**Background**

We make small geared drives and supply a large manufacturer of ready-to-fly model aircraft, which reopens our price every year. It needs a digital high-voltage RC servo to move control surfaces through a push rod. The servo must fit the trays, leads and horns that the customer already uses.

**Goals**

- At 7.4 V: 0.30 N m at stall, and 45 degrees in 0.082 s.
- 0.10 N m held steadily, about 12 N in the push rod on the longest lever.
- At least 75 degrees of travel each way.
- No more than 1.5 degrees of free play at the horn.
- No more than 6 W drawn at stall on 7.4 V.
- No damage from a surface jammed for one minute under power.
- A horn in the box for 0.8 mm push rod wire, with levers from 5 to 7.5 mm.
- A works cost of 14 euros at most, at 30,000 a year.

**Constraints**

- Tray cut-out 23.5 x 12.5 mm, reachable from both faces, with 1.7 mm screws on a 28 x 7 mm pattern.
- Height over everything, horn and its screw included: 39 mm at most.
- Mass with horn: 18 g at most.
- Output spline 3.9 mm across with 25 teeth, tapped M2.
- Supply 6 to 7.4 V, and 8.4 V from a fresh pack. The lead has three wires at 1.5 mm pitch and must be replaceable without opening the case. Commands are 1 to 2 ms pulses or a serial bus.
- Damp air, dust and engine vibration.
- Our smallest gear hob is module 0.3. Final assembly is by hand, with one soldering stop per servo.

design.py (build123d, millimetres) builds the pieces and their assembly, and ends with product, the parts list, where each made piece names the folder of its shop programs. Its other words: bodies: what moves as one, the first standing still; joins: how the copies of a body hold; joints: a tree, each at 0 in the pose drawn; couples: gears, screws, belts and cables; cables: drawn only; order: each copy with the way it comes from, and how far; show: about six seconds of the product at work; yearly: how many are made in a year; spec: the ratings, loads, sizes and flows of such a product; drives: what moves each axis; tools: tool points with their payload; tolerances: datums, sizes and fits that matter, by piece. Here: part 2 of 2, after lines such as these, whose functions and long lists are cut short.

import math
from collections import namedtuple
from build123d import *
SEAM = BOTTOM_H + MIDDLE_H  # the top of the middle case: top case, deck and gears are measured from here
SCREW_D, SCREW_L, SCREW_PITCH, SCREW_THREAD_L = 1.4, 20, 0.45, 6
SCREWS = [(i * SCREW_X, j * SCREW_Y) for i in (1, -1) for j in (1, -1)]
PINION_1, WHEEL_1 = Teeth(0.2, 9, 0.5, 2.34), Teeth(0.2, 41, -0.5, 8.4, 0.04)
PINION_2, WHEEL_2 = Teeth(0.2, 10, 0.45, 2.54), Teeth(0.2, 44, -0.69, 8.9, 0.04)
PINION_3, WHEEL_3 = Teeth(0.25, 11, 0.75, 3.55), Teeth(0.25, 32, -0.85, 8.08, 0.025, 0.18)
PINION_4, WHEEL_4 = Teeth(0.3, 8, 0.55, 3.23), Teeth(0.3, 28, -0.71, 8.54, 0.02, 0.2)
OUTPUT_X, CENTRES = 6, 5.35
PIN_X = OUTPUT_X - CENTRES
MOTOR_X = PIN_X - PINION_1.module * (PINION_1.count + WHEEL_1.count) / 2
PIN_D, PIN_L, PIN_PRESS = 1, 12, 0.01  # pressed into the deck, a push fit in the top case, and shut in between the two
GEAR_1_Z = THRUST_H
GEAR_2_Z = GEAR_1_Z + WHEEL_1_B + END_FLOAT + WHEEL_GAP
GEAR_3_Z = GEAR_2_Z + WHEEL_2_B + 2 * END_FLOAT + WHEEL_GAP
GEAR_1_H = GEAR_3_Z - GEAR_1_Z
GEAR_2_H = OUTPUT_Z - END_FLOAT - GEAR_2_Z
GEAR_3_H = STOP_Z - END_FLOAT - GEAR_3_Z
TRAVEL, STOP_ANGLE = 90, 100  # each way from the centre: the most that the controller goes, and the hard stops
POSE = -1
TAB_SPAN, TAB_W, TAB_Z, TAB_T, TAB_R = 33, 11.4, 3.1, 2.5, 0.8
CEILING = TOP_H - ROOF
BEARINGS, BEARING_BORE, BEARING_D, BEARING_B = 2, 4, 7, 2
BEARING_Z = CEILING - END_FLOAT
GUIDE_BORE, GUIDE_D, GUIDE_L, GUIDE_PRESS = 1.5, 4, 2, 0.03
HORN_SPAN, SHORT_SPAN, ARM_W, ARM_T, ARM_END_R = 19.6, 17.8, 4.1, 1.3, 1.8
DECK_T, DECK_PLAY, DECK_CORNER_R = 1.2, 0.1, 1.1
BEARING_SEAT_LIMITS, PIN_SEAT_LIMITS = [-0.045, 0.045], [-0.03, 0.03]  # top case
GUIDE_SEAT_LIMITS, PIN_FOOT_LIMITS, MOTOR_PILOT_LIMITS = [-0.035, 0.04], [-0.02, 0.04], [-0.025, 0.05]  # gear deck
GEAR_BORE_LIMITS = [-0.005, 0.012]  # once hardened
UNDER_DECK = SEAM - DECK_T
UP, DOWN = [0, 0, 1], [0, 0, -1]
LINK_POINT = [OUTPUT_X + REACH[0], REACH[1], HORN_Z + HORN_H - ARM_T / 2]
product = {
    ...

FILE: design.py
    "joints": [
        # The range is the controller's; the lug meets the stop wall 10 degrees beyond it, and so only when the horn is turned by hand
        {"name": "output", "type": "hinge", "on": "case", "moves": "output", "at": [OUTPUT_X, 0, SEAM + BEARING_Z + BEARING_B / 2], "axis": UP, "range": [-TRAVEL - POSE, TRAVEL - POSE]},
        {"name": "third gear", "type": "hinge", "on": "case", "moves": "third gear", "at": [PIN_X, 0, SEAM + GEAR_3_Z + GEAR_3_H / 2], "axis": UP},
        # The second gear runs on the output's stem; its angle is counted from the case
        {"name": "second gear", "type": "hinge", "on": "case", "moves": "second gear", "at": [OUTPUT_X, 0, SEAM + GEAR_2_Z + GEAR_2_H / 2], "axis": UP},
        {"name": "first gear", "type": "hinge", "on": "case", "moves": "first gear", "at": [PIN_X, 0, SEAM + GEAR_1_Z + GEAR_1_H / 2], "axis": UP},
        {"name": "rotor", "type": "hinge", "on": "case", "moves": "rotor", "at": [MOTOR_X, 0, UNDER_DECK], "axis": UP},
    ],
    "couples": [
        {"follows": "third gear", "drive": "output", "ratio": -WHEEL_4.count / PINION_4.count, "between": ["Third gear-1", "Output gear-1"]},
        {"follows": "second gear", "drive": "third gear", "ratio": -WHEEL_3.count / PINION_3.count, "between": ["Second gear-1", "Third gear-1"]},
        {"follows": "first gear", "drive": "second gear", "ratio": -WHEEL_2.count / PINION_2.count, "between": ["First gear-1", "Second gear-1"]},
        {"follows": "rotor", "drive": "first gear", "ratio": -WHEEL_1.count / PINION_1.count, "between": ["Motor pinion-1", "First gear-1"]},
    ],
    # 2 mN m x 204 x 75% = 0.31 N m at stall, a third of it for good; 21000 rpm / 204 and 6 ms to speed up give 45 degrees in 0.08 s
    "drives": [{"joint": "output", "by": ["Motor can-1", "Motor rotor-1"], "rated": 0.1, "peak": 0.3, "speed": 549, "brake": False}],
    "tools": [{"on": "Horn-1", "at": LINK_POINT, "payload_kg": 1.2}],
    # Supply rail: 6 to 7.4 V (8.4 V at most), 0.8 A at stall, from the receiver to the socket J1 (2 A); the detachable lead is unplugged.
    # Logic rail: 3.3 V, 10 mA, from the regulator U2 on the board.
    # Motor: H-bridge Q1 to Q4 (5 A), through the motor's two tags in the board. The controller U1 switches each transistor by a line of its own,
    #   with 10 us of dead time; both low sides brake the motor in each pause and inside the dead band. U1 reads the current at the shunt R9,
    #   holds it to 1 A in a reversal, and cuts it back to 0.3 A (0.8 W in the winding) after 2 s of stall.
    # Potentiometer: 3.3 V, wiper and ground through its three legs in the board, to the converter of U1.
    # Command: pulses of 1 to 2 ms or the serial bus, from the socket's third pin through R1 to U1.
    # There is no holding brake, fan or stop button: cutting the supply removes the drive. No wire lies loose in the case.
    "cables": [],
    # Lubricant: 0.05 g of synthetic lithium-soap gear grease, NLGI 2, put on the pin, the stem, the thrust faces and all teeth as the gears are stacked.
    "order": [
        {"put": ["Middle case-1"]},
        {"group": "deck", "steps": [
            {"put": ["Gear deck-1"]},
            {"put": ["Guide bush-1"], "from": UP, "travel": 5},
            {"put": ["Gear pin-1"], "from": UP, "travel": 4},
            {"put": ["Potentiometer-1", "Potentiometer rotor-1"], "from": DOWN, "travel": 4},
            {"put": ["Potentiometer screw-1"], "from": DOWN, "travel": 16}]},
        {"put": ["@deck"], "from": UP, "travel": 17},
        {"group": "motor", "steps": [{"put": ["Motor can-1", "Motor rotor-1"]}, {"put": ["Motor pinion-1"], "from": UP, "travel": 4}]},
        {"put": ["@motor"], "from": DOWN, "travel": 18},
        {"group": "board", "steps": [{"put": ["Control board-1"]}, {"put": ["Socket-1"], "from": UP, "travel": 5}, {"put": ["Insulating film-1"], "from": UP, "travel": 5}]},
        # The board is soldered while it lies on the three rails, between the dogs
        {"put": ["@board"], "from": DOWN, "travel": 6},
        {"put": ["First gear-1"], "from": UP, "travel": 13},
        {"put": ["Second gear-1"], "from": UP, "travel": 12},
        {"put": ["Third gear-1"], "from": UP, "travel": 10},
        {"group": "output", "steps": [
            {"put": ["Output gear-1"]},
            {"put": ["Bearing inner-1", "Bearing outer-1"], "from": UP, "travel": 10},
            {"put": ["Bearing inner-2", "Bearing outer-2"], "from": UP, "travel": 8}]},
        {"put": ["@output"], "from": UP, "travel": 17},
        {"put": ["Top case-1"], "from": UP, "travel": 19},
        {"put": ["Bottom case-1"], "from": DOWN, "travel": 6},
        {"put": [f"Case screw-{k + 1}" for k in range(len(SCREWS))], "from": DOWN, "travel": SCREW_L + 3},
        {"put": ["Horn-1"], "from": UP, "travel": 5},
        {"put": ["Horn screw-1"], "from": UP, "travel": 6},
    ],
    "show": [
        {"move": {"output": -POSE}, "seconds": 0.4},
        {"move": {"output": 60 - POSE}, "seconds": 1},
        {"move": {"output": -60 - POSE}, "seconds": 1.4},
        {"move": {"output": 85 - POSE}, "seconds": 1.2},
        {"move": {"output": -85 - POSE}, "seconds": 1.3},
        {"move": {"output": 0}, "seconds": 0.9},
    ],
    "tolerances": {
        "Top case": {"features": [{"at": [OUTPUT_X, 0, CEILING + BEARING_B / 2], "size": BEARING_SEAT_LIMITS}, {"at": [PIN_X - PIN_D / 2, 0, CEILING], "size": PIN_SEAT_LIMITS}]},
        "Gear deck": {"features": [{"at": [OUTPUT_X, 0, -GUIDE_L / 2], "size": GUIDE_SEAT_LIMITS}, {"at": [PIN_X, 0, -DECK_T / 2], "size": PIN_FOOT_LIMITS},
                                   {"at": [MOTOR_X, 0, -DECK_T / 2], "size": MOTOR_PILOT_LIMITS}]},
        **{gear: {"features": [{"at": [0, 0, height / 2], "size": GEAR_BORE_LIMITS}]}
           for gear, height in (("First gear", GEAR_1_H), ("Second gear", GEAR_2_H), ("Third gear", GEAR_3_H))},
    },
    "spec": {
        "size": [TAB_SPAN, SHORT_SPAN, None],
        "grams": 17.6,
        "volts": 7.4,
        "watts": 6,
        "loads": [{"joint": "output", "newton_metres": 0.3}],
    },
}
